**Background**

A chain of wellness studios wants a robotic massage station: a couch at which a robot arm massages a lying client. It fills the hours when no therapist is free. Studio staff look after it and are not technicians. A small special-machine shop will build it. Its longest machining bed takes 2 m, and any mould must pay for itself within the first year.

**Goals**

- Massage from neck to calves, 1.5 m along the couch, on both flanks.
- Press with at least 50 N anywhere along the tool's working face.
- Never load the client with more than 150 N, stopping included.
- Yield at least 15 mm by itself, without waiting for the control, before contact reaches 150 N.
- Carry 5 kg, massage head included, on a tool flange to ISO 9409-1-40-4-M6.
- Run ten sessions of 40 minutes a day with massage oil. Staff must be able to take off the surface that touches skin for washing, with one tool.
- Let operator and client each stop the machine and free the client, also when the mains fails.

**Constraints**

- Assembled: at most 2.6 m long, 2.1 m wide and 2.1 m high.
- It reaches the room in sections, through a door of 0.9 by 2.0 m.
- Empty mass at most 550 kg, on a level indoor floor.
- The couch carries 2,000 N.
- Single-phase 230 V, 1,500 W. Electrical equipment to IEC 60204-1.
- 20 stations a year, at a build cost of about €45,000 each.

The designer's answer:

**What the client's body asks of the arm**

The working zone is 750 mm either side of the couch's middle. Strokes run along the couch with the tool lying across it, so the wrist must go as far. The tool hangs plumb, 281 mm from the last wrist crossing to the skin. Calves lie about 100 mm above the cushion, so the wrist must come down to about 1,000 mm above the floor.

Three cases size the arm: 5 kg at full stretch, 50 N on the tool's outer end, and 150 N during a stop.

**Where the arm stands**

| Layout | Reach needed | Verdict |
|---|---|---|
| Pedestal beside the couch | 360 mm of couch, 150 of pedestal and 200 to the far flank; with 750 along, 1,033 mm before any height | too long, and it blocks one side |
| Arm fixed over the middle | √(750² + 431²) = 865 mm, more at the flanks | beyond an 858 mm arm, and it hangs over a client getting on |
| Arm on an overhead rail | 1,160 mm of travel shares the work | chosen; it parks at one end |

The arm has 390 mm between shoulder and elbow axes, 295 to the first wrist axis and 173 to the last crossing: 858 mm. The first joint leans 30° off plumb.

**Holding 5 kg at full stretch**

I estimate upper arm, forearm and wrists at 4.3, 2.6 and 1.9 kg and place each at its outer end. The payload's centre is taken 110 mm past the flange, at most 0.685 + √(0.173² + 0.213²) = 0.96 m from the shoulder axis. J2 then holds (5 × 0.96 + 4.3 × 0.39 + 2.6 × 0.685 + 1.9 × 0.86) × 9.81 = 97 N m.

| Joint | Needed | Motor × ratio × 0.75 | Brake at output |
|---|---|---|---|
| J2 | 97 N m | 1.1 × 160 × 0.75 ≈ 130 N m | 240 N m |
| J3 | 44 N m | 130 N m | 240 N m |
| J4 | 22 N m (50 N at 430 mm) | 0.36 × 120 × 0.75 = 32 N m | 30 N m |
| J5, J6 | 13 N m (50 N at 257 mm) | 0.19 × 100 × 0.75 = 14 N m | 25 N m |

J1 uses J2's drive and sees about half its load because of the 30° lean. A 100:1 gear in the large joints would give 82 N m, too little to hold this for long.

All six joints share one build in three sizes, 88, 62 and 52 mm across. Each has a frameless motor, a strain wave set, a crossed roller bearing and a spring-applied brake round a hollow shaft.

**Pressing without hurting**

The roller has ten rows of seven silicone balls, 76 mm across, and is overhung so that it reaches over the client's flank ahead of the housing. That makes J5 the limit: 14 N m / 0.194 m = 72 N at the roller's middle and 14 / 0.257 = 54 N at the outermost balls. The head's own weight adds a little.

A rigid roller would leave all yielding to the control. Instead the roller's carrier floats 20 mm on two rods with two springs. Together they give 4.35 N/mm. Including its own weight, the roller lifts at about 37 N and reaches the end at 124 N. A safety switch loses its steel flag after 16 mm: 37 + 16 × 4.35 = 107 N.

With 150 N on the outermost balls the 15 mm spindle sees 150 × 167 / 331 = 76 MPa at its front bearing.

One M6 screw in the roller's end frees the whole ball cage for washing. A lip seal keeps oil out of the neck.

**A straight rail on a welded frame**

Welded beams are not true enough for profile guides. Both guides and the ball screw therefore sit on one aluminium bed, 1,750 mm long to suit the shop's 2 m limit and milled in one set-up. It hangs under the beams on peel shims.

About 400 N at mid-span bends the two 50.8 × 76.2 mm beams by FL³/48EI = 0.26 mm.

The rail motor gives 2π × 1.27 × 0.9 / 0.02 = 359 N through a 20 mm lead. A belt on a 40 mm pulley would need 7 N m for the same thrust, hence a gearhead.

**Arches that do not twist**

Rail thrust twists the legs. Plate and two bands alone form an open channel with a torsion constant near 1,600 mm⁴. A 1.21 mm web closes the box and raises it to about 3 million, before its hand holes.

The frame parts at the feet and at slanted seams near the top of the legs. The base passes the door on edge, 1,680 mm high. The top is 1,232 mm wide and under 300 high. Seam holes of 15 mm for M10 screws take up 2.5 mm of weld scatter each way.

**Materials and processes at 20 a year**

| Pieces | Material | Process and what it asks |
|---|---|---|
| Arches, hoods | S235 plate, DC01 sheet | laser cut, rolled, welded; beam joints drilled afterwards in a jig |
| Base, couch frame | S235 sections | sawn, welded |
| Arch covers | acrylic | laser cut; wide holes for growth |
| Carriage plates | aluminium 6061 | laser cut, tapped in jigs |
| Joint housings, flanges | aluminium 6061 | turned; steps concentric |
| Rotor shafts | 42CrMo4 | turned, seats ground |
| Elbow caps, head shells, shroud | PA12 | sintered; no mould |
| Balls | silicone | moulded |
| Couch panels | plywood | routed, painted |

The cost aim decides the covers. Twenty pairs of head shells a year cannot pay for a mould, so they are printed; 1,400 balls may, which the price of their mould has yet to show. The arches are flat and rolled sheet for the same reason.

Gears, motors, bearings, guides, force sensor, screens and switchgear are bought.

**Power and data to a moving arm**

An energy chain feeds the carriage. One 48 V and bus trunk runs through the hollow joints in plugged lengths. Slack coils take the turn of J1, J4 and J5. Each thinner core starts at its own fuse, in the tee it leaves.

Two lines to the head run outside in straps. The supplies sit on a tray in the couch, behind panels that need a tool.

**Stops that let go**

The operator has a stop and a release on a leg, the client both on a handset. A stop halts rail and roller, lifts the arm off, then opens the contactors; the brakes close. When mains fails, the arm lifts off and parks on a battery.

**Assembly and service**

The base, legs and decks go up first. The rail is lined up on the bench, shimmed under the canopy and lowered with it onto the legs. The arm follows from the shoulder outward, then head, couch and covers.

The joints come off whole: lift the caps, draw the plugs, undo six screws at each face. Where a joint sits on an elbow's round face, the piece on that elbow's ring comes off first, because it covers two of these screws. J1 also needs the carriage floor let down, and J6 the head taken off.

**Check against the brief**

| Target | Verdict |
|---|---|
| 1.5 m zone, both flanks | within the links' reach: 395 mm beyond the shoulder at the rail's end, 431 down and at most 394 across make 705 of 858 mm; poses and clearance to clients to be tested |
| 50 N along the tool | to be tested with the new mount: 54 N at the outermost balls, as long as the gears keep their 75 % efficiency |
| 150 N limit | to be tested with the new mount; the 107 N at which the float trips its switch does not carry over, so the mount's own trip force, and how far the arm runs on during a stop, must be worked out first |
| 15 mm yield | missed: the head gives way by itself only along the float, by 20 mm, at 124 N with the head plumb; sideways, and where the housing touches, only the control yields. A sprung mount above the housing must replace the float, so that the whole head gives 15 mm in every direction below 150 N and trips the safety switch on the way; its springs, and what its mass and height ask of J5, have to be worked out |
| 5 kg payload, flange | payload met; J5 is the tightest joint, at 11 of its 14 N m. The head is not weighed yet, and must stay within the 5 kg with its new mount. The flange has the standard's screw circle, pin hole and 25 mm centring, and its 50 mm across, to which it is turned down from the joint's 52 |
| Washing, one tool | met: one screw |
| Ten sessions a day | life to be tested, also that of balls and seal in massage oil |
| Stop and release, mains loss | provided; to be tested |
| 2.6 × 2.1 × 2.1 m | met: 2.40 × 1.90 × 1.86 m |
| Door | met in sections: on edge the base stands 1,680 mm high and the top 1,232, both under 300 thick, against 2,000 × 900 |
| 550 kg | estimated 400 to 460 kg; to be weighed |
| 2,000 N on couch | to be tested: all at mid-span of one top rail gives 2,000 × 903 / 4 / 2,900 = 156 MPa against 235. The 2.1 mm wall of the other couch tubes would give 2,000 × 903 / 4 / 2,200 = 205 MPa, too little margin under a person, so the top rails have a 3.175 mm wall, for about 3 kg more |
| 1,500 W | to be tested: 768 W arm, 400 W rail, 60 W roller and 320 W at 24 V make 1,548 W before losses, so the control holds what arm, rail and roller draw together to 950 W. With 90 % assumed for each supply, that makes (950 + 320 / 0.9) / 0.9 = 1,451 W |
| IEC 60204-1 | to be assessed |
| €45,000 | not costed, nor are the moulds for the balls and the cushion's foam, which must pay within the first year; printed covers, sheet arches and one joint design serve it |

Weak spots, all still open:

- The head's housing hangs about 10 mm below the balls, and up to 30 when the float is pushed in, so the roller must work tilted, tip down. Once the float is out of the housing, the underside must end above the balls.
- The outer lines narrow the wrist's range. The poses at both flanks must be worked out within it, and the lines rerouted if they fall outside.
- The top goes on in one lift and needs a hoist. The buyer has to be asked whether the studios have room for one.
- Sway of the frame under rail thrust is still to be measured.

The model that follows still shows the old head. It must be changed before release, and before any client lies down under the arm.

design.py (build123d, millimetres) builds the pieces and their assembly, and ends with product, the parts list, where each made piece names the folder of its shop programs. Part 1 of 6:

FILE: design.py
"""Robotic massage station: a six-axis arm with a ball roller, hanging from a rail over a couch."""

from collections import namedtuple
from math import asin, atan2, cos, degrees, radians, sin, sqrt, tan

from build123d import *


# ---------------------------------------------------------------- standard sizes
PITCH = {2.5: 0.45, 3: 0.5, 4: 0.7, 5: 0.8, 6: 1, 8: 1.25, 10: 1.5, 12: 1, 15: 1, 16: 2, 22: 1}  # M12, M15 and M22 are fine threads
CLEAR = {2.5: 2.9, 3: 3.4, 4: 4.5, 5: 5.5, 6: 6.6, 8: 9, 10: 11}
CAP_HEAD = {2.5: 4.5, 3: 5.5, 4: 7, 5: 8.5, 6: 10, 8: 13, 10: 16}
COUNTERBORE = {2.5: 5, 3: 6, 4: 7.6, 5: 9.5, 6: 11}
BUTTON_HEAD = {3: 5.7, 4: 7.6, 5: 9.5, 6: 10.5}
HEX_KEY = {2.5: 2, 3: 2.5, 4: 3, 5: 4, 6: 5, 8: 6, 10: 8}
TAPPING_PILOT = 3.2  # for 4.2 sheet screws
DOWEL, DOWEL_LENGTH, DOWEL_OUT, DOWEL_HOLE = 3, 8, 3.5, 3.1
FRAME_DOWEL, FRAME_DOWEL_LENGTH, FRAME_DOWEL_HOLE = 8, 20, 8.1
DIAMOND_LAND, DIAMOND_WIDE, DIAMOND_COLLAR = 2, 6.4, (11, 2.5)  # a diamond pin's lands, its width across the relieved sides, and its collar
CARRIAGE_DOWEL, CARRIAGE_DOWEL_LENGTH, CARRIAGE_DOWEL_OUT, CARRIAGE_DOWEL_SEAT = 5, 16, 7, 10
RIVET_NUT, RIVET_FLANGE = (9, 13, 13), 1.5  # M6 rivet nut: hole, flange, length
CLINCH_HOLE, CLINCH_BODY = {4: 5.4, 5: 6.4}, {4: 7.9, 5: 8.7}  # self-clinching nuts
RIVET_SINK, DECK_HOLE = 11.5, 8  # the head of a countersunk M6 rivet nut, and the hole in the deck over it
PRESS, SLIP, PILOT_PLAY, GLUE_GAP, SEAL_GRIP = 0.02, 0.03, 0.05, 0.05, 0.2
WAVE_SPRING = 0.6  # fitted height of a bearing's preload spring
SIGN_CAP = (13, 5, 12)  # it holds the acrylic panels: across, high, stud


class Bearing(namedtuple("Bearing", "name bore outside width race")):
    """A ball bearing, with its journal to m5, and its seat to N7 or, where it floats or is bonded, to H7."""

    journal = property(lambda b: b.bore + 0.01)
    seat = property(lambda b: b.outside - 0.01)
    floating = property(lambda b: b.outside + 0.01)
    bonded = property(lambda b: b.outside + 0.02)


B6802 = Bearing("6802", 15, 24, 5, 17.9)
B6805 = Bearing("6805", 25, 37, 7, 28.8)
B6002 = Bearing("6002", 15, 32, 9, 20.4)

# Sheet and plate gauges
FOIL, THIN, SKIN, BAND, BRACKET, PLATE, HEAVY, QUARTER, THICK, SLAB = 0.91, 1.21, 1.52, 1.9, 2.28, 3.04, 4.76, 6.35, 9.53, 12.7
Tube = namedtuple("Tube", "w h wall")
Profile = namedtuple("Profile", "plane start heading moves t")  # a move is a length, or (radius, degrees to the left)

# ---------------------------------------------------------------- arches
ARCH_X, ARCH_WIDTH, COVER = 1005, 160, 3  # inner face, thickness along the couch, end cover
END_X = ARCH_X + ARCH_WIDTH
BAND_X = ARCH_X + PLATE
BAND_WIDTH = ARCH_WIDTH - PLATE - COVER
INSIDE = BAND_WIDTH - THIN  # from the plate to the web that closes legs and hoods to boxes
WEB_X = BAND_X + INSIDE
FOOT_Z = 55  # underside of legs and platform
WAIST_Y, WAIST_Z, WAIST_FLAT = 940, 895, 6  # the widest place of a leg
ARCH_R, LEG_DEPTH, SHIN_R = 1040, 95, 3500
OUTER_SWEEP, INNER_SWEEP = 46.3, 45.2
TOE_ARCS = [(1250, -18), WAIST_FLAT, (774, -36.5)]
SHIN_ANGLE = degrees(asin((WAIST_Z - WAIST_FLAT / 2 - FOOT_Z) / SHIN_R))
LEG_CENTRE = Vector(WAIST_Y - ARCH_R, WAIST_Z + WAIST_FLAT / 2)


def polar(radius, angle, centre=Vector()):
    return centre + Vector(radius * cos(radians(angle)), radius * sin(radians(angle)))


HEEL = Vector(WAIST_Y - SHIN_R * (1 - cos(radians(SHIN_ANGLE))), FOOT_Z)
SEAM_OUT = polar(ARCH_R, OUTER_SWEEP, LEG_CENTRE)
SEAM_IN = polar(ARCH_R - LEG_DEPTH, INNER_SWEEP, LEG_CENTRE)
SEAM_WAY = (SEAM_OUT - SEAM_IN).normalized()
SEAM_NORMAL = Vector(-SEAM_WAY.Y, SEAM_WAY.X)
SPACER = QUARTER  # the black line between leg and hood
HOOD_OUT, HOOD_IN = SEAM_OUT + SEAM_NORMAL * SPACER, SEAM_IN + SEAM_NORMAL * SPACER
CROWN_Z = HOOD_OUT.Y - sqrt(ARCH_R**2 - HOOD_OUT.X**2)  # centre of the roof's curve
OUTER_BAND = Profile(Plane.YZ, HEEL, 90 - SHIN_ANGLE, [(SHIN_R, SHIN_ANGLE), WAIST_FLAT, (ARCH_R, OUTER_SWEEP)], BAND)
INNER_BAND = Profile(Plane.YZ, SEAM_IN, INNER_SWEEP - 90, [(ARCH_R - LEG_DEPTH, -INNER_SWEEP), WAIST_FLAT, *TOE_ARCS], BAND)
LEG_SCREWS = [*(polar(ARCH_R - 25, a, LEG_CENTRE) for a in (33, 16, -3)), Vector(885, 450), Vector(700, 290), Vector(815, 110), Vector(570, 100)]
HOOD_SCREWS = [Vector(y, z) for y, z in ((-380, 1745), (380, 1745), (-300, 1605), (300, 1605), (0, 1822))]
RIB_ANGLES, RIB_HOLE, RIB_LANE = (25, 4), 56, 35
HAND_ANGLES, HAND_HOLE, SHOE_WINDOW, DRIVER_HOLE = (21, 9, 0), 50, (146, 100), 20  # openings in the webs
HOOD_WINDOWS, HOOD_WINDOW = [(235, 1690), (455, 1660)], (110, 90)
LEG_FLANGE, HOOD_FLANGE, SEAM_SPACER = (2, 93), (1.7, 95.2), (0.5, 94.5)  # from and to, outward along the seam
SEAM_BOLTS = [(s, x) for s in (18, 77) for x in (BAND_X + 18, WEB_X - 18)]
SEAM_WINDOW, SEAM_WINDOW_AT = (102, 38), (45.5, 1091)  # for the cables
SEAM_HOLE, SEAM_WASHER = 15, (10.5, 25, 4)  # 2.5 each way for the scatter of legs and hoods, under a heavy washer of DIN 7349
SHOE, SHOE_Y, SHOE_HEIGHT = Tube(152.4, 76.2, 6.35), 696, 140
SHOE_BOLTS, SHOE_DOWELS = [(y, z) for y in (-45, 45) for z in (42, 108)], [(-58, 75), (58, 75)]
FOOT_PAD = (72, 188)  # from and to, above the floor
RECESS, RECESS_Z, RECESS_PAD = (390, 20), 1640, (414, 44, PLATE)  # the dark slot in each hood, and its back
HOOD_PORT, HOOD_PORT_D, HOOD_RIB_HOLE, JIG_HOLE = (200, 1770), 40, 60, 14

# ---------------------------------------------------------------- base and platform
SILL, SILL_LENGTH, SILL_X = Tube(101.6, 38.1, 3.175), 1664, 1066
FEET_Y, FOOT_D, FOOT_PAD_H, FOOT_BOSS_D = (-800, 0, 800), 80, 10, 25
BASE_RAIL, BASE_LENGTH = Tube(76.2, 50.8, 3.175), 2220
BASE_TIE = Tube(50.8, 38.1, 2.1)
DECK_Z = FOOT_Z + BASE_RAIL.h
DECK_TOP = DECK_Z + BAND
DECK_Y, DECK_SEAM, DECK_FILLET, DECK_BEND, GAP = 400, 665, 90, 4, 1
DECK_WIDE = DECK_Y + DECK_FILLET
EDGE_RAIL, EDGE_RAIL_Y, EDGE_LENGTH = Tube(25.4, 25.4, 2.1), 372, 2000  # under the platform's edges, where clients step up
OUTRIGGERS_X, OUTRIGGER_TIP = (-930, -DECK_SEAM, 0, DECK_SEAM, 930), 12
DECK_PORT, DECK_PORT_D, DECK_PORTS_Y = 790, 60, (-150, -50, 50, 150)  # cable way and air inlet under the couch
DECK_SIDE = DECK_TOP - FOOT_Z - DECK_BEND
MIDDLE_DECK = Profile(Plane.YZ, Vector(DECK_Y, FOOT_Z), 90, [DECK_SIDE, (DECK_BEND, 90), 2 * (DECK_Y - DECK_BEND), (DECK_BEND, 90), DECK_SIDE], BAND)
SKIRT_X = ARCH_X - 2 * GAP
SKIRT = Profile(Plane.XY, Vector(SKIRT_X, DECK_WIDE), 270, [(DECK_FILLET, -90), SKIRT_X - DECK_FILLET - DECK_SEAM - GAP], BAND)

# ---------------------------------------------------------------- couch
COUCH_LENGTH, COUCH_WIDTH, COUCH_TOP, CUSHION_Z = 2000, 720, 613, 478
CUSHION_EDGE, CUSHION_CORNER, CLOTH = 22, 30, 1
STITCH, STITCH_Z = (1.5, 0.4), COUCH_TOP - CUSHION_EDGE - 3  # the seam round the cushion's top: wide, deep
CABINET_X, CABINET_Y, PANEL, MAGNET_D, MAGNET_H = 955, 310, 18, 15, 5
PANEL_HEIGHT = CUSHION_Z - 2 - DECK_TOP
COUCH_TUBE, TUBE_ACCESS = Tube(31.75, 31.75, 2.1), 12
COUCH_RAIL = Tube(31.75, 31.75, 3.175)  # the two top rails, which bend under the client
FRAME_X, FRAME_Y = CABINET_X - 2 * PANEL, CABINET_Y - PANEL - COUCH_TUBE.w / 2
POST_X = FRAME_X - COUCH_TUBE.w / 2
COUCH_POST = CUSHION_Z - DECK_TOP - 2 * COUCH_TUBE.h
COUCH_TIE = 2 * FRAME_Y - COUCH_TUBE.w
COUCH_BOLTS = (-850, -730, -600, -70, 70, 600, 730, 850)
SIDE_PANEL = FRAME_X - 2 * GAP
PANEL_ROWS = (COUCH_TUBE.h / 2, CUSHION_Z - DECK_TOP - COUCH_TUBE.h / 2)
FRONT_SCREWS, REAR_SCREWS = (-360, 360), (-320, 320)  # from a panel's middle: the front ones are screwed from inside, the rear ones from outside
WALL_SCREWS = [(y, z) for y in (-FRAME_Y, FRAME_Y) for z in (COUCH_TUBE.h + COUCH_POST / 2 - 100, COUCH_TUBE.h + COUCH_POST / 2 + 100)]
CUSHION_TIES, CUSHION_SCREW_Y = (-POST_X, -300, 300, POST_X), 180
DOCK, DOCK_AT, DOCK_SCREWS = (130, 90, HEAVY), (-276, 292), [(-54, 0), (54, 0)]  # on the rear panel at the head end
DOCK_HANDSET, DOCK_SOCKET, SOCKET_HEIGHT = -15, (30, 25), 30
HANDSET, HANDSET_MAGNETS = (44, 110, 26), (-30, 30)  # the client's stop
COIL_D, COIL_PITCH, COIL_TURNS = 26, 4.4, 25  # its lead, which draws out to 2 m
INLET_AT, INLET_HOLE = (-190, 110), (30, 50)  # IEC 60320 C14 filter inlet
FAN_AT, FAN_HOLE, FAN_PITCH = (60, 190), 114, 105
FAN, FAN_BORE, FAN_HUB, GUARD_WIRE, GUARD_RINGS = (120, 120, 25), 116, 42, 1.6, range(20, 117, 12)  # the fan stands on the wall's inner face, its guard on the outer
TRAY_X, TRAY, TRAY_T = 335, (490, 2 * FRAME_Y + 28), QUARTER
TRAY_Z = DECK_TOP + COUCH_TUBE.h + RIVET_FLANGE
TRAY_SCREWS = [(x, y) for x in (-215, 215) for y in (-FRAME_Y, FRAME_Y)]
Unit = namedtuple("Unit", "l w h x y")  # case and its place on the tray
UNITS = {"Drive supply": Unit(300, 85, 41, -65, 180), "Control supply": Unit(215, 115, 30, -105, 45), "Computer": Unit(200, 150, 60, -110, -100),
         "Network switch": Unit(110, 55, 28, -150, -220), "Rail driver": Unit(120, 75, 36, 20, -215), "Regeneration clamp": Unit(60, 110, 35, 72, -70),
         "Battery backup": Unit(80, 112, 90, 72, 51)}
EAR, LUG, EARTH_BOSS, EARTH_BOSS_D, COUCH_EARTH_X = 14, 0.8, 12, 12.7, 665
DIN_AT, DIN_LENGTH = (175, 0), 320  # top-hat rail 35 x 7.5 of EN 60715
SWITCHGEAR = [("End stop", 10, 13), ("Breaker", 36, 70), ("Safety relay", 45, 100), ("Contactor", 45, 85), ("Contactor", 45, 85), ("Terminal block", 90, 50),
              ("End stop", 10, 13)]  # width and height

# ---------------------------------------------------------------- canopy
SOFFIT_Z, FASCIA_Y, FASCIA_LEAN, SWEEP_R, SWEEP_LAP = 1660, 244, 31, 200, 10
FASCIA_UP = Vector(0, sin(radians(FASCIA_LEAN)), cos(radians(FASCIA_LEAN)))
FASCIA = Plane((0, FASCIA_Y, SOFFIT_Z), x_dir=(1, 0, 0), z_dir=FASCIA_UP)  # its y points out of the fascia
BULKHEAD_X = 647
HOOD_X = BULKHEAD_X + THICK
GUIDE_Z, BED_T, BED_SEAT, BED_SHIM = 1729, 15.88, 2, 1  # the rail's milled bed hangs on shims under the welded beams
BED_Z = GUIDE_Z - BED_SEAT
BED_TOP = BED_Z + BED_T
BEAM, BEAM_Y, BEAM_Z = Tube(50.8, 76.2, 3.175), 110, BED_TOP + BED_SHIM
BEAM_LENGTH = 2 * (ARCH_X - THICK)
BEAM_FLANGE, BEAM_PAD, FLANGE_BOLTS, FLANGE_DOWEL = (100, 96), (100, 84), [(y, z) for y in (-38, 38) for z in (-30, 30)], 38
PASSAGE = [(222, SOFFIT_Z - 1), (250, 1790), (160, BEAM_Z + BEAM.h)]  # half of the bulkhead's opening
CLIPS_X, CLIP_Y, CLIP_EYE = (-500, -170, 20), 198, (18, 9.4)  # the trailing cables' fixed run
CHAIN, CHAIN_R, CHAIN_BRACKET, CHAIN_SCREWS = (27, 15), 48, 30, (-8, 8)  # energy chain: wide, high
TROUGH_X, TROUGH_WIDE, TROUGH_SIDE, TROUGH_BEND, TROUGH_FOOT, TROUGH_FEET = (120, 820), 35, 14, 2.5, (40, 30, THICK), (140, 400, 620)
TROUGH_Z = SOFFIT_Z + THICK  # clear of the tips of the lips' screws
TROUGH = Profile(Plane.YZ, Vector(CLIP_Y - TROUGH_WIDE / 2, TROUGH_Z + TROUGH_BEND + TROUGH_SIDE), 270,
                 [TROUGH_SIDE, (TROUGH_BEND, 90), TROUGH_WIDE - 2 * TROUGH_BEND, (TROUGH_BEND, 90), TROUGH_SIDE], THIN)
ROOF_SCREWS = (-12, 0, 12)  # degrees from the crown


def fascia_height(radius):
    """How far up the fascia a curve of that radius about the roof's centre is met."""
    start = Vector(0, FASCIA_Y, SOFFIT_Z - CROWN_Z)
    along = start.dot(FASCIA_UP)
    return sqrt(along**2 + radius**2 - start.length**2) - along


def roof(half_width):
    half = degrees(asin(half_width / ARCH_R))
    return Profile(Plane.YZ, polar(ARCH_R, 90 - half, Vector(0, CROWN_Z)), 180 - half, [(ARCH_R, 2 * half)], SKIN)


MIDDLE_ROOF = roof(FASCIA_Y + FASCIA_UP.Y * fascia_height(ARCH_R))
HOOD_ROOF = roof(HOOD_OUT.X + 3)
SWEEP = Profile(FASCIA, Vector(HOOD_X, -THIN), 0, [ARCH_X - THIN - SWEEP_R - HOOD_X, (SWEEP_R + THIN, 90), SWEEP_LAP], THIN)
LIP_Y, LIP_WIDTH, LIP, LIP_SEAM, LIP_END, LIP_ROUND = 165, 83, 18, 635, 975, 6
LIP_SCREW_Y, LIP_SCREWS, END_LIP_SCREWS = 182, (-560, -190, 190, 560), (715, 896)
LIGHT, LIGHT_T, LIGHT_START, LIGHT_DEPTH = (2 * BULKHEAD_X - 2, 156), 4, 2, 24
LIGHT_SCREWS = [(x, s) for x in (-600, -200, 200, 600) for s in (20, 138)]
LED_BAR, LED_ROWS, LIGHT_PORT = (1130, 12, 3), (48, 110), (-615, 79)
LIGHT_BEND, STANDOFF_D = 4, 7.1
LIGHT_HEEL = FASCIA_Y - (LIGHT_DEPTH - SKIN) / FASCIA_UP.Z - SKIN * tan(radians(FASCIA_LEAN))
LIGHT_BOX = Profile(Plane.YZ, Vector(LIP_Y, SOFFIT_Z - SKIN), 0,
                    [LIGHT_HEEL - LIP_Y - LIGHT_BEND * tan(radians(45 - FASCIA_LEAN / 2)), (LIGHT_BEND, 90 - FASCIA_LEAN), 162], SKIN)
STRIP_Y, STRIP_Z, STRIP_SIDE, STRIP_BEND = 147, 1654, 26, 4
STRIP = Profile(Plane.YZ, Vector(-STRIP_Y, STRIP_Z + STRIP_BEND + STRIP_SIDE), 270,
                [STRIP_SIDE, (STRIP_BEND, 90), 2 * (STRIP_Y - STRIP_BEND), (STRIP_BEND, 90), STRIP_SIDE], SKIN)
BEARER, BEARER_Y, BEARER_LENGTH = Tube(25.4, 25.4, 3.175), 75, 2000  # two unbroken tubes in the strip carry it, and sag 0.7
BEARER_Z = STRIP_Z + SKIN + BEARER.h / 2
HANGERS_X, HANGER_D = (-700, 856), 15.875  # they hang the bearers from the rail bed, beyond the saddle's travel
STRIP_SEAM, STRIP_SCREWS = 225, (-960, -390, 190, 260, 960)  # over the parked carriage's end

# ---------------------------------------------------------------- rail axis
TRAVEL = (-1150, 10)
GUIDE_HOLES, GUIDE_ENDS = range(-720, 841, 60), (-740, 860)  # size 15 profile guide
GUIDE, GUIDE_HEIGHT, BLOCK, BLOCK_PITCH, BLOCKS_X = 15, 28, (61, 34, 23.7), 26, (540, 780)
BED_X, BED_Y, BED_SLOT_X, BED_SLOT_Y, BED_CORNER, BED_BOLTS = (-880, 870), 135, (-840, 770), 60, 10, range(-810, 811, 180)
SCREW_Z, SCREW_D, SCREW_LEAD, JOURNAL = 1745, 20, 20, 15
NUT_X, NUT_BLOCK, NUT_D, NUT_FLANGE, NUT_PCD = 640, (38.1, 76.2, 97), 36, (58, 10), 47  # flange of DIN 69051
NUT_ANGLES, NUT_FEET = (45, 135, 225, 315), [(x, y) for x in (-10, 10) for y in (-29, 29)]
BUFFER, BUFFER_RISE = (20, 30), 42  # it gives 14 before the heads of the nut's screws meet the cross plate
CROSS_X = (NUT_X + TRAVEL[0] - BUFFER[1], NUT_X + NUT_BLOCK[0] + TRAVEL[1] + BUFFER[1])  # the faces toward the nut
CROSS_T, CROSS_Y, CROSS_Z, CROSS_SCREW_Y, CROSS_RELIEF, SUPPORT_PILOT = 19.05, 82, (1707, 1800), 71, 4.5, 32
CROSS_BOLTS = [(y, z) for y in (-38, 38) for z in (-20, 20)]
MOUNT_LENGTH, MOTOR_SIDE, MOTOR_PILOT, MOTOR_PCD, MOTOR_LENGTH, MOTOR_SHAFT = 96, 60, 50, 70, 140, 14  # 60 mm servo flange
FIXED_BEARINGS, LOCK_THREAD, SCREW_END = 28, 9, 18  # lengths on the ball screw's driven end

# ---------------------------------------------------------------- carriage
CARRIAGE_X, CARRIAGE_Y, FLOOR_Z, CHEEK_Z = (215, 950), 160, 1613, 1652
FLOOR_TOP = FLOOR_Z + SLAB
SADDLE_X = (500, 820)
SADDLE_TOP = GUIDE_Z - GUIDE_HEIGHT
SADDLE_Z = SADDLE_TOP - SLAB
CHEEK_Y = CARRIAGE_Y - THICK / 2
CHEEK_SCREWS, SADDLE_SCREWS, CABLE_NOTCH = (250, 420, 550, 690, 800, 915), (515, 560, 765, 805), (570, 646)
CHEEK_DOWELS, DOWEL_SLOT = (335, 745), (9, 8)  # both in the front cheek: the first meets a slot, long and deep, the second a hole
CHEEK_PLAY = 6.6  # the holes for the rear cheek's M5 screws, which take up the width between the cheeks
END_BARS_X, END_BAR_SCREWS, END_BAR = (CARRIAGE_X[0] + 10, CARRIAGE_X[1] - 10), (-90, 90), (THICK, 2 * CARRIAGE_Y - 2 * THICK - 0.4, 19.05)
SAFETY_EDGE, EDGE_LEADS, EDGE_LEAD_HOLE = (25, 18), (-120, 120), 5  # on each end bar, 11 ahead of the cheeks' tips: deep, high
JUNCTION, JUNCTION_AT, JUNCTION_EARS, JUNCTION_HOOD = (70, 70, 66), (700, 177), -29, (30, 18)
CAMERA_X, CAMERA_Y, CAMERA_BOX, BEZEL, LENS_X, LENS_D = (290, 407, 477), 40, 23, 4, 436, 20
DEPTH_CAMERA, DEPTH_Y, DEPTH_PITCH = (96, 25, 25), 16, 86
CAMERA_SCREWS = [(x, y) for x in (CAMERA_X[0] + 8, CAMERA_X[1] - 8) for y in (-CAMERA_Y - 6, CAMERA_Y + 6)]
SHROUD_AT, BASE_TILT, BASE_SUNK = Vector(718, 0, 1558), 30, 13  # a point on the first joint's axis; its rear face lies that far above it, in the shroud
BASE_AT = SHROUD_AT + Vector(-sin(radians(BASE_TILT)), 0, cos(radians(BASE_TILT))) * BASE_SUNK
SEAT_D, SEAT_BORE, SEAT_LENGTH, SEAT_ACCESS, SEAT_DOWEL = 94, 25, 80, 11, 30
SEAT_TOP = Vector(BASE_AT.X - (FLOOR_Z - BASE_AT.Z) * tan(radians(BASE_TILT)), 0, FLOOR_Z)
SEAT_BOLTS = [(x, y) for x in (-21, 21) for y in (-18, 18)]
SHROUD_FLANGE, SHROUD_WALL = (-123, 77, 72, 4), 2.5  # from, to, half width, thickness
SHROUD_ROWS = [(-23, 48, 0, 170, 128, 18), (-17, 27, 11, 154, 120, 26), (-5, 9, BASE_TILT, 104, 104, 29)]  # x, z, tilt, length, width, corner
SHROUD_SCREWS = [(x, y) for x in (-115, -23, 69) for y in (-68, 68)]
LINE_PORT, LINE_PORT_D = (842, -30), 20  # where the two outer lines leave the carriage
TEE, TEE_X, TEE_LUG = (12, 24, 9), -10.5, (6.4, 2.5)  # the harness's plugged tees: the body, its middle from the screw, and the screw's lug
TEE_ANGLE, FLOOR_TEE_X = 60, 634  # where a tee is screwed down: on an elbow's ring, and on the carriage's floor
FUSE, FUSE_CAP = (6.1, 2.7, 2.7), 1.5  # square ceramic fuse of size 2410, and the length of its end caps
FUSE_WELL, FUSE_WALL, FUSE_Y, FUSE_GAP = (9, 6.4, 4), 1, 8.5, 3  # the well round a fuse on a tee: outside, wall, place, and the gap for tweezers
JAW_T, JAW_PINCH, JAW_FLARE, JAW_Z, JAW_TAIL = 0.2, 0.1, 0.4, (2.5, 3.4), (1.2, 3)  # a fuse clip: strip, preload, lead-in, heights of waist and tip, press-in tail

# ---------------------------------------------------------------- arm
BOARD_Z, BOARD_T, SHAFT_Z, BRAKE_Z, WALL_Z, SPIGOT, RECESS_DEPTH, RIM, FLANGE, RING = 5, 1.6, 11.6, 14.6, 24.6, 2, 2.5, 3, 9, 6
FACE_ANGLES, PILLAR_ANGLES, LEAD_ANGLE = range(30, 360, 60), (0, 120, 240), 60
SHAFT_FLAT, BOSS_RECESS, BOSS_SCREWS, CASE_SPIGOT, TUBE_COLLAR, TUBE_STEP, BUSH_PRESS = 0.4, 1.5, 8, 1, (5, 3.5), 0.6, 0.05
TUBE_PLAY = 0.05  # the cable tube's journal lies this far under size, to run in the pressed-in bush
OUTPUT_TRACK, MOTOR_TRACK = 2.3, 7  # the two angle sensors' middles lie this far outside the cable tube
Core = namedtuple("Core", "name bearing shaft_body seal tube tube_bore bush board board_pcd board_hole stator race")
BIG_CORE = Core("Large", B6805, 28, (33, 4), 16, 13, (18, 8), 68, 58, 14, 16, 11)
SLIM_CORE = Core("Small", B6802, 17, (21, 3), 10, 8, (12, 6), 37, 31, 9, 14, 8)
# Strain wave component sets in the catalogue's sizes 25, 17 and 14, high-torque cup type: the circular spline with its pilot and screws,
# the cup with its length from the spline's rear face, its boss and screws, and the wave generator's width
Gear = namedtuple("Gear", "d width pilot pilot_high screws screw pcd cup length boss boss_t bore boss_screw boss_pcd cam")
GEAR_25 = Gear(85, 10, 67, 3, 16, 4, 75, 63, 34, 40, 3, 20, 6, 30, 9)
GEAR_17 = Gear(60, 6.5, 48, 2.5, 16, 3, 54, 43, 26.5, 27.2, 3, 11, 4, 19.5, 6)
GEAR_14 = Gear(50, 6, 38, 2, 8, 3, 44, 35.4, 23.5, 23, 2.4, 11, 3, 17, 6)


class Size(namedtuple("Size", "name d bore screw motor rotor core gear ratio gear_screw boss_screw race hub_screws hub_pcd")):
    """A joint size, and the heights of its stack above the rear face."""

    pcd = property(lambda s: (s.d + s.bore) / 2)
    wall_end = property(lambda s: WALL_Z + 2 + s.core.bearing.width)
    stator_z = property(lambda s: s.wall_end + 1)
    shield_z = property(lambda s: s.stator_z + s.core.stator - 2)
    gear_z = property(lambda s: s.shield_z + s.core.bearing.width + 1 + s.core.seal[1])
    shim_z = property(lambda s: s.gear_z + s.gear.width)
    teeth_z = property(lambda s: s.gear_z + 0.5)
    teeth_end = property(lambda s: s.teeth_z + s.gear.cam)
    boss_z = property(lambda s: s.gear_z + s.gear.length)
    race_z = property(lambda s: s.boss_z - BOSS_RECESS)
    flange_z = property(lambda s: s.race_z + s.core.race)
    length = property(lambda s: s.flange_z + FLANGE)
    hub_seat = property(lambda s: s.length - RECESS_DEPTH - s.screw - 0.1)
    face_screw = property(lambda s: f"Cap screw M{s.screw}x12")


LARGE = Size("Large", 88, 70, 4, 68, 42, BIG_CORE, GEAR_25, 160, "Cap screw M4x50", "Cap screw M6x12", 63, 12, 52)
MEDIUM = Size("Medium", 62, 47, 3, 46, 28, SLIM_CORE, GEAR_17, 120, "Cap screw M3x40", "Cap screw M4x8", 43, 8, 34)
SMALL = Size("Small", 52, 38, 2.5, 38, 23.8, SLIM_CORE, GEAR_14, 100, "Cap screw M3x35", "Cap screw M3x8", 33, 8, 26)
Elbow = namedtuple("Elbow", "name ring face sink reach bore access tee")  # sizes on its ring and its face, and how far these lie from the crossing
BIG_ELBOW = Elbow("Large", LARGE, LARGE, 11, 53, 24, 9.5, True)
MID_ELBOW = Elbow("Medium", MEDIUM, SMALL, 10, 42, 14, 7.5, True)
WRIST_ELBOW = Elbow("Small", SMALL, SMALL, 10, 38, 12, 6.5, False)
ELBOW_RIM, ELBOW_PLAY, PLUG_ROOM, CAP_WALL, CAP_RISE, CAP_ANGLES = 2, 0.5, 5, 1.8, 1.5, (120, 240)
Cup = namedtuple("Cup", "name face d straight cone tube")
UPPER_TUBE, FORE_TUBE, TUBE_WALL, CUP_SPIGOT = 66.675, 50.8, 2.1, 26
Link = namedtuple("Link", "name length root end elbow")
UPPER_ARM = Link("Upper arm", 390, Cup("Upper arm root", LARGE, 88, 36, 24, UPPER_TUBE), Cup("Upper arm end", LARGE, 88, 14, 16, UPPER_TUBE), BIG_ELBOW)
FOREARM = Link("Forearm", 295, Cup("Forearm root", LARGE, 88, 36, 30, FORE_TUBE), Cup("Forearm end", SMALL, 60, 14, 6, FORE_TUBE), MID_ELBOW)
POSE = (-39, -31, 139, 56, -108, 35)
RANGES = (180, 110, 160, 180, 180, 360)  # of the bare arm; the controller narrows them to suit the canopy, the client and the head's two lines
TOOL_D, TOOL_PCD, TOOL_RECESS, TOOL_PIN = 50, 40, 25, 6.01  # ISO 9409-1-40-4-M6
STRAP_WIDTH, STRAP_T, STRAP_EYE = 22, 2, 14

# ---------------------------------------------------------------- head; z = 0 is its top, x runs along the roller
SENSOR_D, SENSOR_H, SENSOR_PCD, HEAD_DROP = 60, 27, 50, 24
HEAD_OUTLINE = [(-116, 0), (46, 0), (49, -30), (47, -70), (51, -105), (49, -159), (1, -164), (-112, -134), (-120, -109)]
HEAD_Y, HEAD_CORNER, HEAD_EDGE, HEAD_WALL = 46, 10, 7, 2.5
BULGE = [(-92, -122), (-34, -74), (36, -70), (38, -145), (0, -154)], [(-42, -116), (-18, -96), (26, -94), (26, -128), (-4, -132)]
BULGE_RISE, SHELL_BOSSES = 6, [(-86, -34), (-86, -99)]
FIELD_X, FIELD_Z, FIELD_SUNK = (-72, 30), (-69, -22), 0.5  # the sunk field on each side
HEAD_PLATE = (-100, 39, 41)  # from, to, half width
PLATE_Z = HEAD_DROP - SENSOR_H - SLAB
SHELL_SCREW = (-4, PLATE_Z + 4)  # to meet the plate's edge
GLANDS_X, SENSOR_LEAD_X, HEAD_BOARD_X, HEAD_BOARD_DROP = (-78, -56), -8, -58, 30
ROLLER_Z, FLOAT, CARRIER_X, CARRIER, CARRIER_UNDER = -116, 20, -5, (88.9, 82.55, 40), 28.5  # carrier: high, wide, long, and its underside below the spindle
ROD_X, ROD_Y, ROD_D, ROD_PRESS, BUSH = 15, 30, 10, 0.03, (19, 29)
CARRIER_LOW = ROLLER_Z - CARRIER_UNDER
ROD_STOP_D, ROD_BUFFER, ROD_WASHER = 25, 3, 3  # the float's lower stops reach past the ball bushings to the carrier: across, and two thicknesses
ROD_END = CARRIER_LOW - ROD_BUFFER
SPRING_D, SPRING_WIRE, SPRING_COILS, SPRING_FREE = 14, 1.4, 9, 42  # with its own weight the roller floats at 37 to 124 N
SPRING_FITTED = PLATE_Z - CARRIER_LOW - CARRIER[0]
FLOAT_TRIP, FLAG, FLAG_Y, FLAG_SCREWS = 16, (25, 50, HEAVY), -11, (-8, 8)  # the steel flag on the carrier leaves the switch 4 before the float's end, at 107 N
FLOAT_SWITCH, SWITCH_GAP, SWITCH_NUT, SWITCH_Y, SWITCH_Z = (12, 55), 2, (17, 4), -26, -66  # M12 x 1, at half its range from the flag
SWITCH_X = CARRIER_X - FLAG[2] - SWITCH_GAP
HOLDER_X, HOLDER_WIDE, HOLDER_BEND, HOLDER_SCREWS = -26, 22, 5, (-40, -52)
SWITCH_HOLDER = Profile(Plane.XZ, Vector(HOLDER_X, SWITCH_Z - 12), 90, [PLATE_Z - SWITCH_Z + 12 - HOLDER_BEND, (HOLDER_BEND, 90), 28], BRACKET)
SHUTTER, SHUTTER_CHIN, SHUTTER_SCREWS = (-40, 44, 32, 8), 2, [(32, -12), (32, 12)]  # from, to, half width, thickness
GEARMOTOR, GEARMOTOR_PILOT, GEARMOTOR_PCD, GEARMOTOR_SHAFT = (36, 70), 22, 28, 8
# Along the spindle, from the carrier's rear face
CARRIER_FLOOR, NECK_Z, NECK_END, NECK_D, NECK_SEAT, FRONT_BEARING_Z = 5, 18, 106, 38, 36, 91
SPACER_BORE, NECK_FLANGE, NECK_PCD = 15.5, (56, 3), 48
DISC_Z, DISC_D, DISC, FAR_DISC, HUB_D, FACE_D, CORE_D = 108, 68, 17, 13, 20, 66, 31
BALL_D, BALL_PITCH, BALLS, ROWS, ROW_R, PIN_D, PIN_DEPTH = 19, 19.3, 7, 10, 28.5, 5, 7
BALL_BUSH, BALL_BORE, PIN_SINK, CORE_BORE = 8, PIN_D + 0.1, 6, 10.5
CAGE_Z = DISC_Z + DISC + BAND
CAGE = round((BALLS + 0.5) * BALL_PITCH + 0.3)

# ---------------------------------------------------------------- screens
TABLET, TABLET_ANGLE, TABLET_OFF, VESA_75 = (290, 190, 14), 21.7, 40, 75
READER, READER_ANGLE, READER_SCREW = (100, 142, 18), 8.2, 40
BRACKET_BEND, FOOT_WIDE, FOOT_SCREW, SIDE_SCREW, LEAD_HOLE = 5, 50, 28, 20, 16
SCREEN_FOOT = Profile(Plane.XZ, Vector(-FOOT_WIDE, 30), 270, [30 - BRACKET_BEND, (BRACKET_BEND, 90), 2 * (FOOT_WIDE - BRACKET_BEND), (BRACKET_BEND, 90), 30 - BRACKET_BEND], BRACKET)
YOKE_WIDE = FOOT_WIDE + 0.1 + BRACKET
SCREEN_YOKE = Profile(Plane.XZ, Vector(YOKE_WIDE, 10), 90, [TABLET_OFF - 10 - BRACKET_BEND, (BRACKET_BEND, 90), 2 * (YOKE_WIDE - BRACKET_BEND), (BRACKET_BEND, 90),
                                                             TABLET_OFF - 10 - BRACKET_BEND], BRACKET)
DISPLAY, DISPLAY_AT, VESA_100 = (310, 510, 25), Vector(-880, 645, 1060), 100
ARM_BEND, ARM_HEIGHT, ARM_SCREWS, DISPLAY_PORT = 10, 130, [(y, DISPLAY_AT.Z + z) for y in (855, 895) for z in (-40, 40)], (890, 950)
DISPLAY_ARM = Profile(Plane.XY, Vector(-ARCH_X, 910), 270, [910 - DISPLAY_AT.Y - ARM_BEND, (ARM_BEND, 90), 195], HEAVY)
DISPLAY_PAD, DISPLAY_PAD_AT = (60, 100), sum((Vector(p) for p in ARM_SCREWS), Vector()) / len(ARM_SCREWS)
STOP_ANGLE, STOP_HOLE, STOP_WELL, STOP_PLATE = 11, 22.5, 44, (80, 150)  # under the touch screen, in 22 mm holes of IEC 60947-5-1
BUTTONS_Y, BUTTON_DEPTH = {"Stop button": 32, "Release button": -32}, 60
STOP_AT = polar(ARCH_R - LEG_DEPTH / 2, STOP_ANGLE, LEG_CENTRE)
STOP_SCREWS = [(x * (STOP_PLATE[0] / 2 - 10), y * (STOP_PLATE[1] / 2 - 10)) for x in (-1, 1) for y in (-1, 1)]


# ================================================================ drawing helpers
UP, DOWN, RIGHT, LEFT, BACK, FRONT = (0, 0, 1), (0, 0, -1), (1, 0, 0), (-1, 0, 0), (0, 1, 0), (0, -1, 0)
ON_BASE, HANGING = (Align.CENTER, Align.CENTER, Align.MIN), (Align.CENTER, Align.CENTER, Align.MAX)


def aim(point, way=UP):
    """A place whose z points that way: out of a hole, or toward a screw's head."""
    return Location(Plane(Vector(point), z_dir=way))


def frame(origin, x, z):
    return Location(Plane(origin, x_dir=x, z_dir=z))


def circle_of(pcd, angles, z, way=UP):
    return [aim(polar(pcd / 2, a, Vector(0, 0, z)), way) for a in angles]


def evenly(count):
    return [360 * k / count for k in range(count)]


def drill(d, depth, spots):
    with Locations(*spots):
        Cylinder(d / 2, depth, align=HANGING, mode=Mode.SUBTRACT)


def block(x, y, z, mode=Mode.ADD):
    """A box between the given limits."""
    with Locations((sum(x) / 2, sum(y) / 2, sum(z) / 2)):
        Box(abs(x[1] - x[0]), abs(y[1] - y[0]), abs(z[1] - z[0]), mode=mode)


def half_section(*corners):
    """The section of a turned piece: corners as (diameter, z), or (diameter, z, chamfer)."""
    points, outline = [Vector(c[0] / 2, c[1]) for c in corners], []
    for k, (corner, point) in enumerate(zip(corners, points)):
        beside = (points[k - 1], points[(k + 1) % len(points)])
        outline += [point + (other - point).normalized() * corner[2] for other in beside] if len(corner) > 2 else [point]
    with BuildSketch(Plane.XZ) as section:
        Polygon(*outline, align=None)
    return section.sketch


def trace(profile, offset=0.0):
    """The straights and arcs of a bent sheet, offset to the left, in its own plane."""
    at, heading, edges = profile.start, profile.heading, []
    for move in profile.moves:
        if isinstance(move, tuple):
            radius, turn = move
            side = 1 if turn > 0 else -1
            centre = polar(radius, heading + 90 * side, at)
            edges.append(Edge.make_three_point_arc(*(polar(radius - side * offset, heading - 90 * side + turn * f, centre) for f in (0, 0.5, 1))))
            at, heading = polar(radius, heading - 90 * side + turn, centre), heading + turn
        else:
            end = polar(move, heading, at)
            edges.append(Edge.make_line(polar(offset, heading + 90, at), polar(offset, heading + 90, end)))
            at = end
    return edges


def bent_section(profile):
    near, far = trace(profile), trace(profile, profile.t)
    return profile.plane * Face(Wire([*near, *far, Edge.make_line(near[0] @ 0, far[0] @ 0), Edge.make_line(near[-1] @ 1, far[-1] @ 1)]))


def tube_section(tube):
    with BuildSketch(Plane.YZ) as section:
        RectangleRounded(tube.w, tube.h, 1.5 * tube.wall)
        RectangleRounded(tube.w - 2 * tube.wall, tube.h - 2 * tube.wall, 0.5 * tube.wall, mode=Mode.SUBTRACT)
    return section.sketch


def threads(m, depth, spots, male=False):
    """The threads of a bought piece."""
    return [{"male": male, "d": m, "pitch": PITCH[m], "from": at.position, "to": (at * Pos(0, 0, -depth)).position} for at in spots]


# ================================================================ standard parts
def make_cap_screw(m, length):
    with BuildPart() as screw:
        revolve(half_section((0, -length), (m, -length, m / 10), (m, 0), (CAP_HEAD[m], 0), (CAP_HEAD[m], m, m / 10), (0, m)), Axis.Z)
        with BuildSketch(Plane.XY.offset(m)):
            RegularPolygon(HEX_KEY[m] / 2, 6, major_radius=False)
        extrude(amount=-0.55 * m, mode=Mode.SUBTRACT)
    return screw.part


def make_button_screw(m, length):
    head, high = BUTTON_HEAD[m], 0.55 * m
    with BuildPart() as screw:
        revolve(half_section((0, -length), (m, -length, m / 10), (m, 0), (head, 0), (head, 0.15 * high), (0.88 * head, 0.5 * high), (0.5 * head, high), (0, high)), Axis.Z)
        with BuildSketch(Plane.XY.offset(high)):
            RegularPolygon(0.31 * m, 6, major_radius=False)
        extrude(amount=-0.6 * high, mode=Mode.SUBTRACT)
    return screw.part


def make_sheet_screw(d, length):
    head, high = 1.9 * d, 0.83 * d
    with BuildPart() as screw:
        revolve(half_section((0, -length), (0.2 * d, -length), (d, 0.8 * d - length), (d, 0), (head, 0), (head, 0.55 * high), (0.65 * head, high), (0, high)), Axis.Z)
        with Locations(*(Pos(0, 0, high) * Rot(0, 0, a) for a in (0, 90))):
            Box(d, 0.2 * d, high, mode=Mode.SUBTRACT)
    return screw.part


def make_set_screw(m, length):
    with BuildPart() as screw:
        revolve(half_section((0, -length), (m, -length, m / 9), (m, 0), (0, 0)), Axis.Z)
        with BuildSketch():
            RegularPolygon(m / 4, 6, major_radius=False)
        extrude(amount=-m / 2, mode=Mode.SUBTRACT)
    return screw.part


def make_pin(d, low, high, edge=0.3):
    with BuildPart() as pin:
        revolve(half_section((0, low), (d, low, edge), (d, high, edge), (0, high)), Axis.Z)
    return pin.part


def make_diamond_pin():
    """Beyond its seat it is relieved toward x, so that it clocks a hood without fixing the pitch of the two pins; its collar lies captive between flange and pad."""
    land, wide, high = DIAMOND_LAND / 2, DIAMOND_WIDE / 2, FRAME_DOWEL / 2
    with BuildPart() as pin:
        add(make_pin(FRAME_DOWEL, 0, FRAME_DOWEL_LENGTH, 0.8))
        with BuildSketch(Plane.XY.offset(THICK)):
            Circle(FRAME_DOWEL)
            Polygon((wide, 0), (land, high + 0.1), (-land, high + 0.1), (-wide, 0), (-land, -high - 0.1), (land, -high - 0.1), align=None, mode=Mode.SUBTRACT)
        extrude(amount=FRAME_DOWEL_LENGTH, mode=Mode.SUBTRACT)
        with Locations((0, 0, THICK)):
            Cylinder(DIAMOND_COLLAR[0] / 2, DIAMOND_COLLAR[1], align=ON_BASE)
    return pin.part


def make_sign_cap():
    """The flat, round cap of a sign fixing, with its M5 stud and a side hole for a pin key."""
    d, high, stud = SIGN_CAP
    with BuildPart() as cap:
        revolve(half_section((0, -stud), (5, -stud, 0.5), (5, 0), (d, 0), (d, high, 0.5), (0, high)), Axis.Z)
        drill(2, 3, [aim((0, 0, high / 2), RIGHT) * Pos(0, 0, d / 2)])
    return cap.part


def make_thin_nut():
    with BuildPart() as nut:
        with BuildSketch():
            RegularPolygon(SWITCH_NUT[0] / 2, 6, major_radius=False)
            Circle(FLOAT_SWITCH[0] / 2, mode=Mode.SUBTRACT)
        extrude(amount=SWITCH_NUT[1])
    return nut.part


def make_ring(inside, outside, low, high):
    with BuildPart() as ring:
        revolve(half_section((inside, low), (outside, low), (outside, high), (inside, high)), Axis.Z)
    return ring.part


def make_inner_ring(bearing):
    race, middle = bearing.race, bearing.width / 2
    with BuildPart() as ring:
        revolve(half_section((bearing.bore, 0), (race, 0), (race, middle - 1), (race + 2, middle), (race, middle + 1), (race, bearing.width), (bearing.bore, bearing.width)), Axis.Z)
    return ring.part


def make_outer_ring(bearing):
    land, middle = bearing.race + 0.5, bearing.width / 2
    with BuildPart() as ring:
        revolve(half_section((land, 0), (bearing.outside, 0, 0.3), (bearing.outside, bearing.width, 0.3), (land, bearing.width), (land, middle + 0.8), (land + 1.6, middle),
                             (land, middle - 0.8)), Axis.Z)
    return ring.part


def make_wave_spring(bearing):
    # Its waves are drawn as a flat ring of their fitted height
    return make_ring(bearing.outside - 4.5, bearing.outside - 0.4, -WAVE_SPRING, 0)


def make_rivet_nut():
    # The bulge that setting raises under the wall is left out
    hole, flange, length = RIVET_NUT
    with BuildPart() as nut:
        revolve(half_section((6, -length), (hole + PRESS, -length, 0.5), (hole + PRESS, 0), (flange, 0), (flange, RIVET_FLANGE), (6.6, RIVET_FLANGE), (6.6, -4), (6, -4)), Axis.Z)
    return nut.part


def make_flush_rivet_nut():
    # The bulge that setting raises under the wall is left out
    hole, _, length = RIVET_NUT
    with BuildPart() as nut:
        revolve(half_section((6, -length), (hole + PRESS, -length, 0.5), (hole + PRESS, (hole + PRESS - RIVET_SINK) / 2), (RIVET_SINK, 0), (6.6, 0), (6.6, -4), (6, -4)), Axis.Z)
    return nut.part


def make_clinch_nut(m):
    hole, body = CLINCH_HOLE[m], CLINCH_BODY[m]
    with BuildPart() as nut:
        revolve(half_section((m, -0.9), (hole, -0.9), (hole, 0), (body, 0), (body, 2), (m, 2)), Axis.Z)
    return nut.part

def make_v_ring(shaft):
    """It is stretched onto its shaft, and its lip presses on a face at z = 0."""
    bore = shaft - SEAL_GRIP
    with BuildPart() as seal:
        revolve(half_section((bore, 1.9), (shaft + 1, 1.7), (shaft + 5.2, 0), (shaft + 6, 0), (shaft + 6, 0.4), (shaft + 2.4, 2.1), (shaft + 6, 2.5), (shaft + 5, 4.5), (bore, 4.5)), Axis.Z)
    return seal.part


def make_lip_seal(shaft, seat, width):
    outside = seat + SEAL_GRIP
    with BuildPart() as seal:
        revolve(half_section((shaft + 1.6, 0), (outside, 0, 0.3), (outside, width), (outside - 2, width), (outside - 2, 1), (shaft + 3, 1), (shaft + 1.6, width),
                             (shaft, width - 0.6)), Axis.Z)
    return seal.part


def make_grommet(hole, wall):
    """Its flange lies on z = 0, and its barb springs out behind a wall of that thickness."""
    with BuildPart() as grommet:
        revolve(half_section((hole - 2.4, -wall - 2), (hole - 0.6, -wall - 2), (hole + 1.6, -wall), (hole, -wall), (hole, 0), (hole + 5, 0), (hole + 5, 1.5, 0.5),
                             (hole - 2.4, 1.5, 0.5)), Axis.Z)
    return grommet.part


def make_pillar(height, stud):
    """A hexagon pillar with an M2.5 stud below and a tapped hole above."""
    with BuildPart() as pillar:
        with BuildSketch():
            RegularPolygon(2.25, 6, major_radius=False, rotation=30)
        extrude(amount=height)
        Cylinder(1.25, stud, align=HANGING)
        drill(2.5, 6, [aim((0, 0, height))])
    return pillar.part


def pillar_threads(height, stud):
    return threads(2.5, stud, [Location()], male=True) + threads(2.5, 6, [aim((0, 0, height))])


# ================================================================ base and platform
def make_tube(tube, length):
    with BuildPart() as bar:
        extrude(tube_section(tube), length / 2, both=True)
    return bar.part


def make_sill():
    with BuildPart() as sill:
        add(make_tube(SILL, SILL_LENGTH))
        drill(FOOT_BOSS_D, SILL.wall, [aim((x, 0, -SILL.h / 2), DOWN) for x in FEET_Y])
    return sill.part


def make_foot_boss():
    with BuildPart() as boss:
        revolve(half_section((16, -4), (31, -4, 0.5), (31, 0), (FOOT_BOSS_D - 0.2, 0), (FOOT_BOSS_D - 0.2, 22, 1), (16, 22)), Axis.Z)
    return boss.part


def make_levelling_foot():
    with BuildPart() as foot:
        revolve(half_section((0, 0), (FOOT_D, 0, 1), (FOOT_D, FOOT_PAD_H, 3), (16, FOOT_PAD_H), (16, 44, 1), (0, 44)), Axis.Z)
        drill(5, 15, [aim((0, side * FOOT_D / 2, 4), (0, side, 0)) for side in (-1, 1)])  # for a tommy bar
    return foot.part


def make_base_rail():
    with BuildPart() as rail:
        add(make_tube(BASE_RAIL, BASE_LENGTH))
        seats = [aim((x, 0, BASE_RAIL.h / 2)) for x in COUCH_BOLTS]
        drill(RIVET_NUT[0], BASE_RAIL.wall, seats)
        with Locations(*seats):
            Cone(RIVET_NUT[0] / 2, RIVET_SINK / 2, (RIVET_SINK - RIVET_NUT[0]) / 2, align=HANGING, mode=Mode.SUBTRACT)
    return rail.part


def make_outrigger():
    """A gusset as high as the base rail, from which x runs outward; the edge rail lies in its notch."""
    notch = EDGE_RAIL_Y - EDGE_RAIL.w / 2 - FRAME_Y - BASE_RAIL.w / 2
    tip, seat = notch + EDGE_RAIL.w, BASE_RAIL.h - EDGE_RAIL.h
    with BuildPart() as gusset:
        with BuildSketch():
            Polygon((0, 0), (tip, seat - OUTRIGGER_TIP), (tip, seat), (notch, seat), (notch, BASE_RAIL.h), (0, BASE_RAIL.h), align=None)
        extrude(amount=HEAVY / 2, both=True)
    return gusset.part


def make_shoe():
    with BuildPart() as shoe:
        block((-SHOE.w / 2, SHOE.w / 2), (0, SHOE.h), (0, SHOE_HEIGHT))
        block((SHOE.wall - SHOE.w / 2, SHOE.w / 2 - SHOE.wall), (SHOE.wall, SHOE.h), (0, SHOE_HEIGHT), Mode.SUBTRACT)
        drill(CLEAR[10], SHOE.wall, [aim((x, 0, z), FRONT) for x, z in SHOE_BOLTS])
        drill(FRAME_DOWEL_HOLE, SHOE.wall, [aim((x, 0, z), FRONT) for x, z in SHOE_DOWELS])
    return shoe.part


def deck_bolts(low, high):
    return [aim((x, y, DECK_TOP)) for x in COUCH_BOLTS if low < x < high for y in (-FRAME_Y, FRAME_Y)]


def make_middle_deck():
    with BuildPart() as deck:
        extrude(bent_section(MIDDLE_DECK), DECK_SEAM - GAP, both=True)
        drill(DECK_HOLE, BAND, deck_bolts(-DECK_SEAM, DECK_SEAM))
    return deck.part


def make_end_deck():
    with BuildPart() as deck:
        with BuildSketch(Plane.XY.offset(DECK_Z)) as outline:
            with BuildLine():
                Polyline((SKIRT_X - DECK_FILLET, DECK_Y), (DECK_SEAM + GAP, DECK_Y), (DECK_SEAM + GAP, 0), (END_X, 0), (END_X, DECK_WIDE), (SKIRT_X, DECK_WIDE))
                RadiusArc((SKIRT_X, DECK_WIDE), (SKIRT_X - DECK_FILLET, DECK_Y), DECK_FILLET)
            make_face()
            mirror(outline.sketch_local, Plane.XZ)
        extrude(amount=BAND, dir=UP)
        drill(DECK_HOLE, BAND, deck_bolts(DECK_SEAM, END_X))
        drill(DECK_PORT_D, BAND, [aim((DECK_PORT, y, DECK_TOP)) for y in DECK_PORTS_Y])
    return deck.part


def make_skirt():
    with BuildPart() as skirt:
        extrude(bent_section(SKIRT), BASE_RAIL.h / 2, both=True)
    return skirt.part


def make_flat(length, width, t, d=0, holes=()):
    """A rectangle of sheet or bar, with a pattern of holes."""
    with BuildPart() as flat:
        Box(length, width, t, align=ON_BASE)
        if holes:
            drill(d, t, [aim((x, y, t)) for x, y in holes])
    return flat.part


# ================================================================ arches
def across(points, x, way=RIGHT):
    return [aim((x, *tuple(p)[:2]), way) for p in points]


def leg_outline():
    outer, inner = trace(OUTER_BAND), trace(INNER_BAND)
    toe = inner[-1] @ 1
    with BuildSketch(Plane.YZ) as outline:
        with BuildLine():
            add(outer + inner)
            Line(SEAM_OUT, SEAM_IN)
            Polyline(toe, (toe.X, FOOT_Z), HEEL)
        make_face()
    return outline.sketch


def hood_outline(radius):
    with BuildSketch(Plane.YZ) as outline:
        with Locations((0, CROWN_Z)):
            Circle(radius)
        high = HOOD_IN + SEAM_WAY * 400
        Polygon((-HOOD_IN.X, HOOD_IN.Y), HOOD_IN, high, (-high.X, high.Y), align=None, mode=Mode.INTERSECT)
    return outline.sketch


def make_leg_plate():
    with BuildPart() as plate:
        extrude(leg_outline(), PLATE, dir=RIGHT)
    return plate.part


def make_display_leg_plate():
    with BuildPart() as plate:
        add(make_leg_plate())
        drill(CLEAR[6], PLATE, across(ARM_SCREWS, PLATE))
        drill(LEAD_HOLE, PLATE, across([DISPLAY_PORT], PLATE))
    return plate.part


def make_console_leg_plate():
    at = frame((PLATE, STOP_AT.X, STOP_AT.Y), (0, *tuple(polar(1, STOP_ANGLE))[:2]), RIGHT)
    with BuildPart() as plate:
        add(make_leg_plate())
        drill(STOP_WELL, PLATE, [at * Pos(0, y, 0) for y in BUTTONS_Y.values()])
        drill(4, PLATE, [at * Pos(x, y, 0) for x, y in STOP_SCREWS])
    return plate.part


def leg_inside():
    """The room between a leg's bands."""
    outer, inner = trace(OUTER_BAND, BAND + 0.1), trace(INNER_BAND, BAND + 0.1)
    heel, toe = outer[0] @ 0, inner[-1] @ 1
    with BuildSketch(Plane.YZ) as room:
        with BuildLine():
            add(outer + inner)
            Line(outer[-1] @ 1, inner[0] @ 0)
            Polyline(toe, (toe.X, heel.Y), heel)
        make_face()
    return room.sketch


def on_shoe(points):
    return [(SHOE_Y + y, FOOT_Z + z) for y, z in points]


def make_foot_pad():
    """It reaches from band to band, so that the leg's whole section stands fast on its shoe."""
    with BuildPart() as pad:
        extrude(leg_inside(), SLAB, dir=RIGHT)
        block((0, SLAB), ((trace(INNER_BAND)[-1] @ 1).X + 40, WAIST_Y), FOOT_PAD, Mode.INTERSECT)
        drill(10, SLAB, across(on_shoe(SHOE_BOLTS), SLAB))
        drill(FRAME_DOWEL - PRESS, SLAB, across(on_shoe(SHOE_DOWELS), SLAB))
    return pad.part


def make_leg_web():
    """Welded between the bands, it makes a box of the leg, which the rail's thrust would otherwise twist."""
    with BuildPart() as web:
        extrude(leg_inside(), THIN, dir=RIGHT)
        with BuildSketch(Plane.YZ):
            with Locations((SHOE_Y, sum(FOOT_PAD) / 2)):
                RectangleRounded(*SHOE_WINDOW, 15)
        extrude(amount=THIN, mode=Mode.SUBTRACT)
        drill(HAND_HOLE, THIN, across([polar(ARCH_R - LEG_DEPTH / 2, a, LEG_CENTRE) for a in HAND_ANGLES], THIN))
        drill(CLINCH_HOLE[5], THIN, across(LEG_SCREWS, THIN))
    return web.part


def make_band(profile):
    with BuildPart() as band:
        extrude(bent_section(profile), BAND_WIDTH, dir=RIGHT)
    return band.part


def on_band(angle):
    """A place on the middle of the outer band: x along the couch, z out of the leg."""
    at, out = polar(ARCH_R, angle, LEG_CENTRE), polar(1, angle)
    return frame((BAND_WIDTH / 2, at.X, at.Y), RIGHT, (0, out.X, out.Y))


def make_console_band():
    with BuildPart() as band:
        add(make_band(OUTER_BAND))
        for angle, screw_x in ((TABLET_ANGLE, FOOT_SCREW), (READER_ANGLE, READER_SCREW)):
            drill(TAPPING_PILOT, 2 * BAND, [on_band(angle) * Pos(x, 0, 1) for x in (-screw_x, screw_x)])
            drill(LEAD_HOLE, 2 * BAND, [on_band(angle) * Pos(0, 0, 1)])
    return band.part


def make_seam_plate(span, start, t, hole):
    """A flange or the spacer of the bolted seam between leg and hood: x runs outward along the seam, y along the couch."""
    with BuildPart() as plate:
        block(span, (start, WEB_X), (0, t))
        with BuildSketch():
            with Locations(SEAM_WINDOW_AT):
                SlotOverall(*SEAM_WINDOW, rotation=90)
        extrude(amount=t, mode=Mode.SUBTRACT)
        drill(hole, t, [aim((s, x, t)) for s, x in SEAM_BOLTS])
    return plate.part


def make_leg_flange():
    return make_seam_plate(LEG_FLANGE, BAND_X, THICK, 10)


def make_hood_flange():
    return make_seam_plate(HOOD_FLANGE, BAND_X, THICK, SEAM_HOLE)


def make_seam_spacer():
    return make_seam_plate(SEAM_SPACER, ARCH_X + 0.5, SPACER, SEAM_HOLE)


def make_arch_cover(outline, screws):
    with BuildPart() as cover:
        extrude(outline, COVER, dir=RIGHT)
        drill(7.5, COVER, across(screws, COVER))  # with room for the acrylic to grow
    return cover.part


BEAM_MIDDLE = BEAM_Z + BEAM.h / 2
BEAM_BOLTS = [(side * BEAM_Y + y, BEAM_MIDDLE + z) for side in (-1, 1) for y, z in FLANGE_BOLTS]
BEAM_DOWELS = [(side * (BEAM_Y + FLANGE_DOWEL), BEAM_MIDDLE) for side in (-1, 1)]


def make_hood_plate():
    with BuildPart() as plate:
        extrude(hood_outline(ARCH_R - SKIN), PLATE, dir=RIGHT)
        block((0, PLATE), (-RECESS[0] / 2, RECESS[0] / 2), (RECESS_Z - RECESS[1] / 2, RECESS_Z + RECESS[1] / 2), Mode.SUBTRACT)
        drill(JIG_HOLE, PLATE, across(BEAM_BOLTS + BEAM_DOWELS, PLATE))
        drill(HOOD_PORT_D, PLATE, across([(side * HOOD_PORT[0], HOOD_PORT[1]) for side in (-1, 1)], PLATE))
    return plate.part


def make_beam_plate(size, bolt, dowel):
    """A beam's flange, or the pad behind it in the hood; both are drilled after welding, from the two faces of one jig that spans both beams."""
    with BuildPart() as plate:
        add(make_flat(*size, THICK, bolt, FLANGE_BOLTS))
        drill(dowel, THICK, [aim((FLANGE_DOWEL, 0, THICK))])
    return plate.part


def make_beam_flange():
    return make_beam_plate(BEAM_FLANGE, 8, FRAME_DOWEL - PRESS)


def make_beam_pad():
    return make_beam_plate(BEAM_PAD, CLEAR[8], FRAME_DOWEL_HOLE)


def make_hood_rib():
    """It stands in line with a beam, and leads the beam's end moment into the hood's box."""
    sides, top = (-BAND / 2, BAND / 2), CROWN_Z + sqrt((ARCH_R - SKIN) ** 2 - (BEAM_Y + BAND) ** 2)
    with BuildPart() as rib:
        block((BAND_X, WEB_X), sides, (HOOD_IN.Y + BAND, top))
        for z, high, t in ((BEAM_MIDDLE, BEAM_PAD[1] + 1, THICK), (RECESS_Z, RECESS_PAD[1] + 1, RECESS_PAD[2])):
            block((BAND_X, BAND_X + t), sides, (z - high / 2, z + high / 2), Mode.SUBTRACT)
        drill(HOOD_RIB_HOLE, BAND, [aim((BAND_X + INSIDE / 2, BAND / 2, HOOD_PORT[1]), BACK)])
    return rib.part


def make_hood_web():
    with BuildPart() as web:
        extrude(hood_outline(ARCH_R - SKIN - 0.1), THIN, dir=RIGHT)
        block((0, THIN), (-ARCH_R, ARCH_R), (HOOD_IN.Y - 1, HOOD_IN.Y + BAND), Mode.SUBTRACT)
        with BuildSketch(Plane.YZ):
            with Locations(*((side * y, z) for side in (-1, 1) for y, z in HOOD_WINDOWS)):
                RectangleRounded(*HOOD_WINDOW, 30)
        extrude(amount=THIN, mode=Mode.SUBTRACT)
        drill(DRIVER_HOLE, THIN, across(BEAM_BOLTS, THIN))
        drill(CLINCH_HOLE[5], THIN, across(HOOD_SCREWS, THIN))
    return web.part
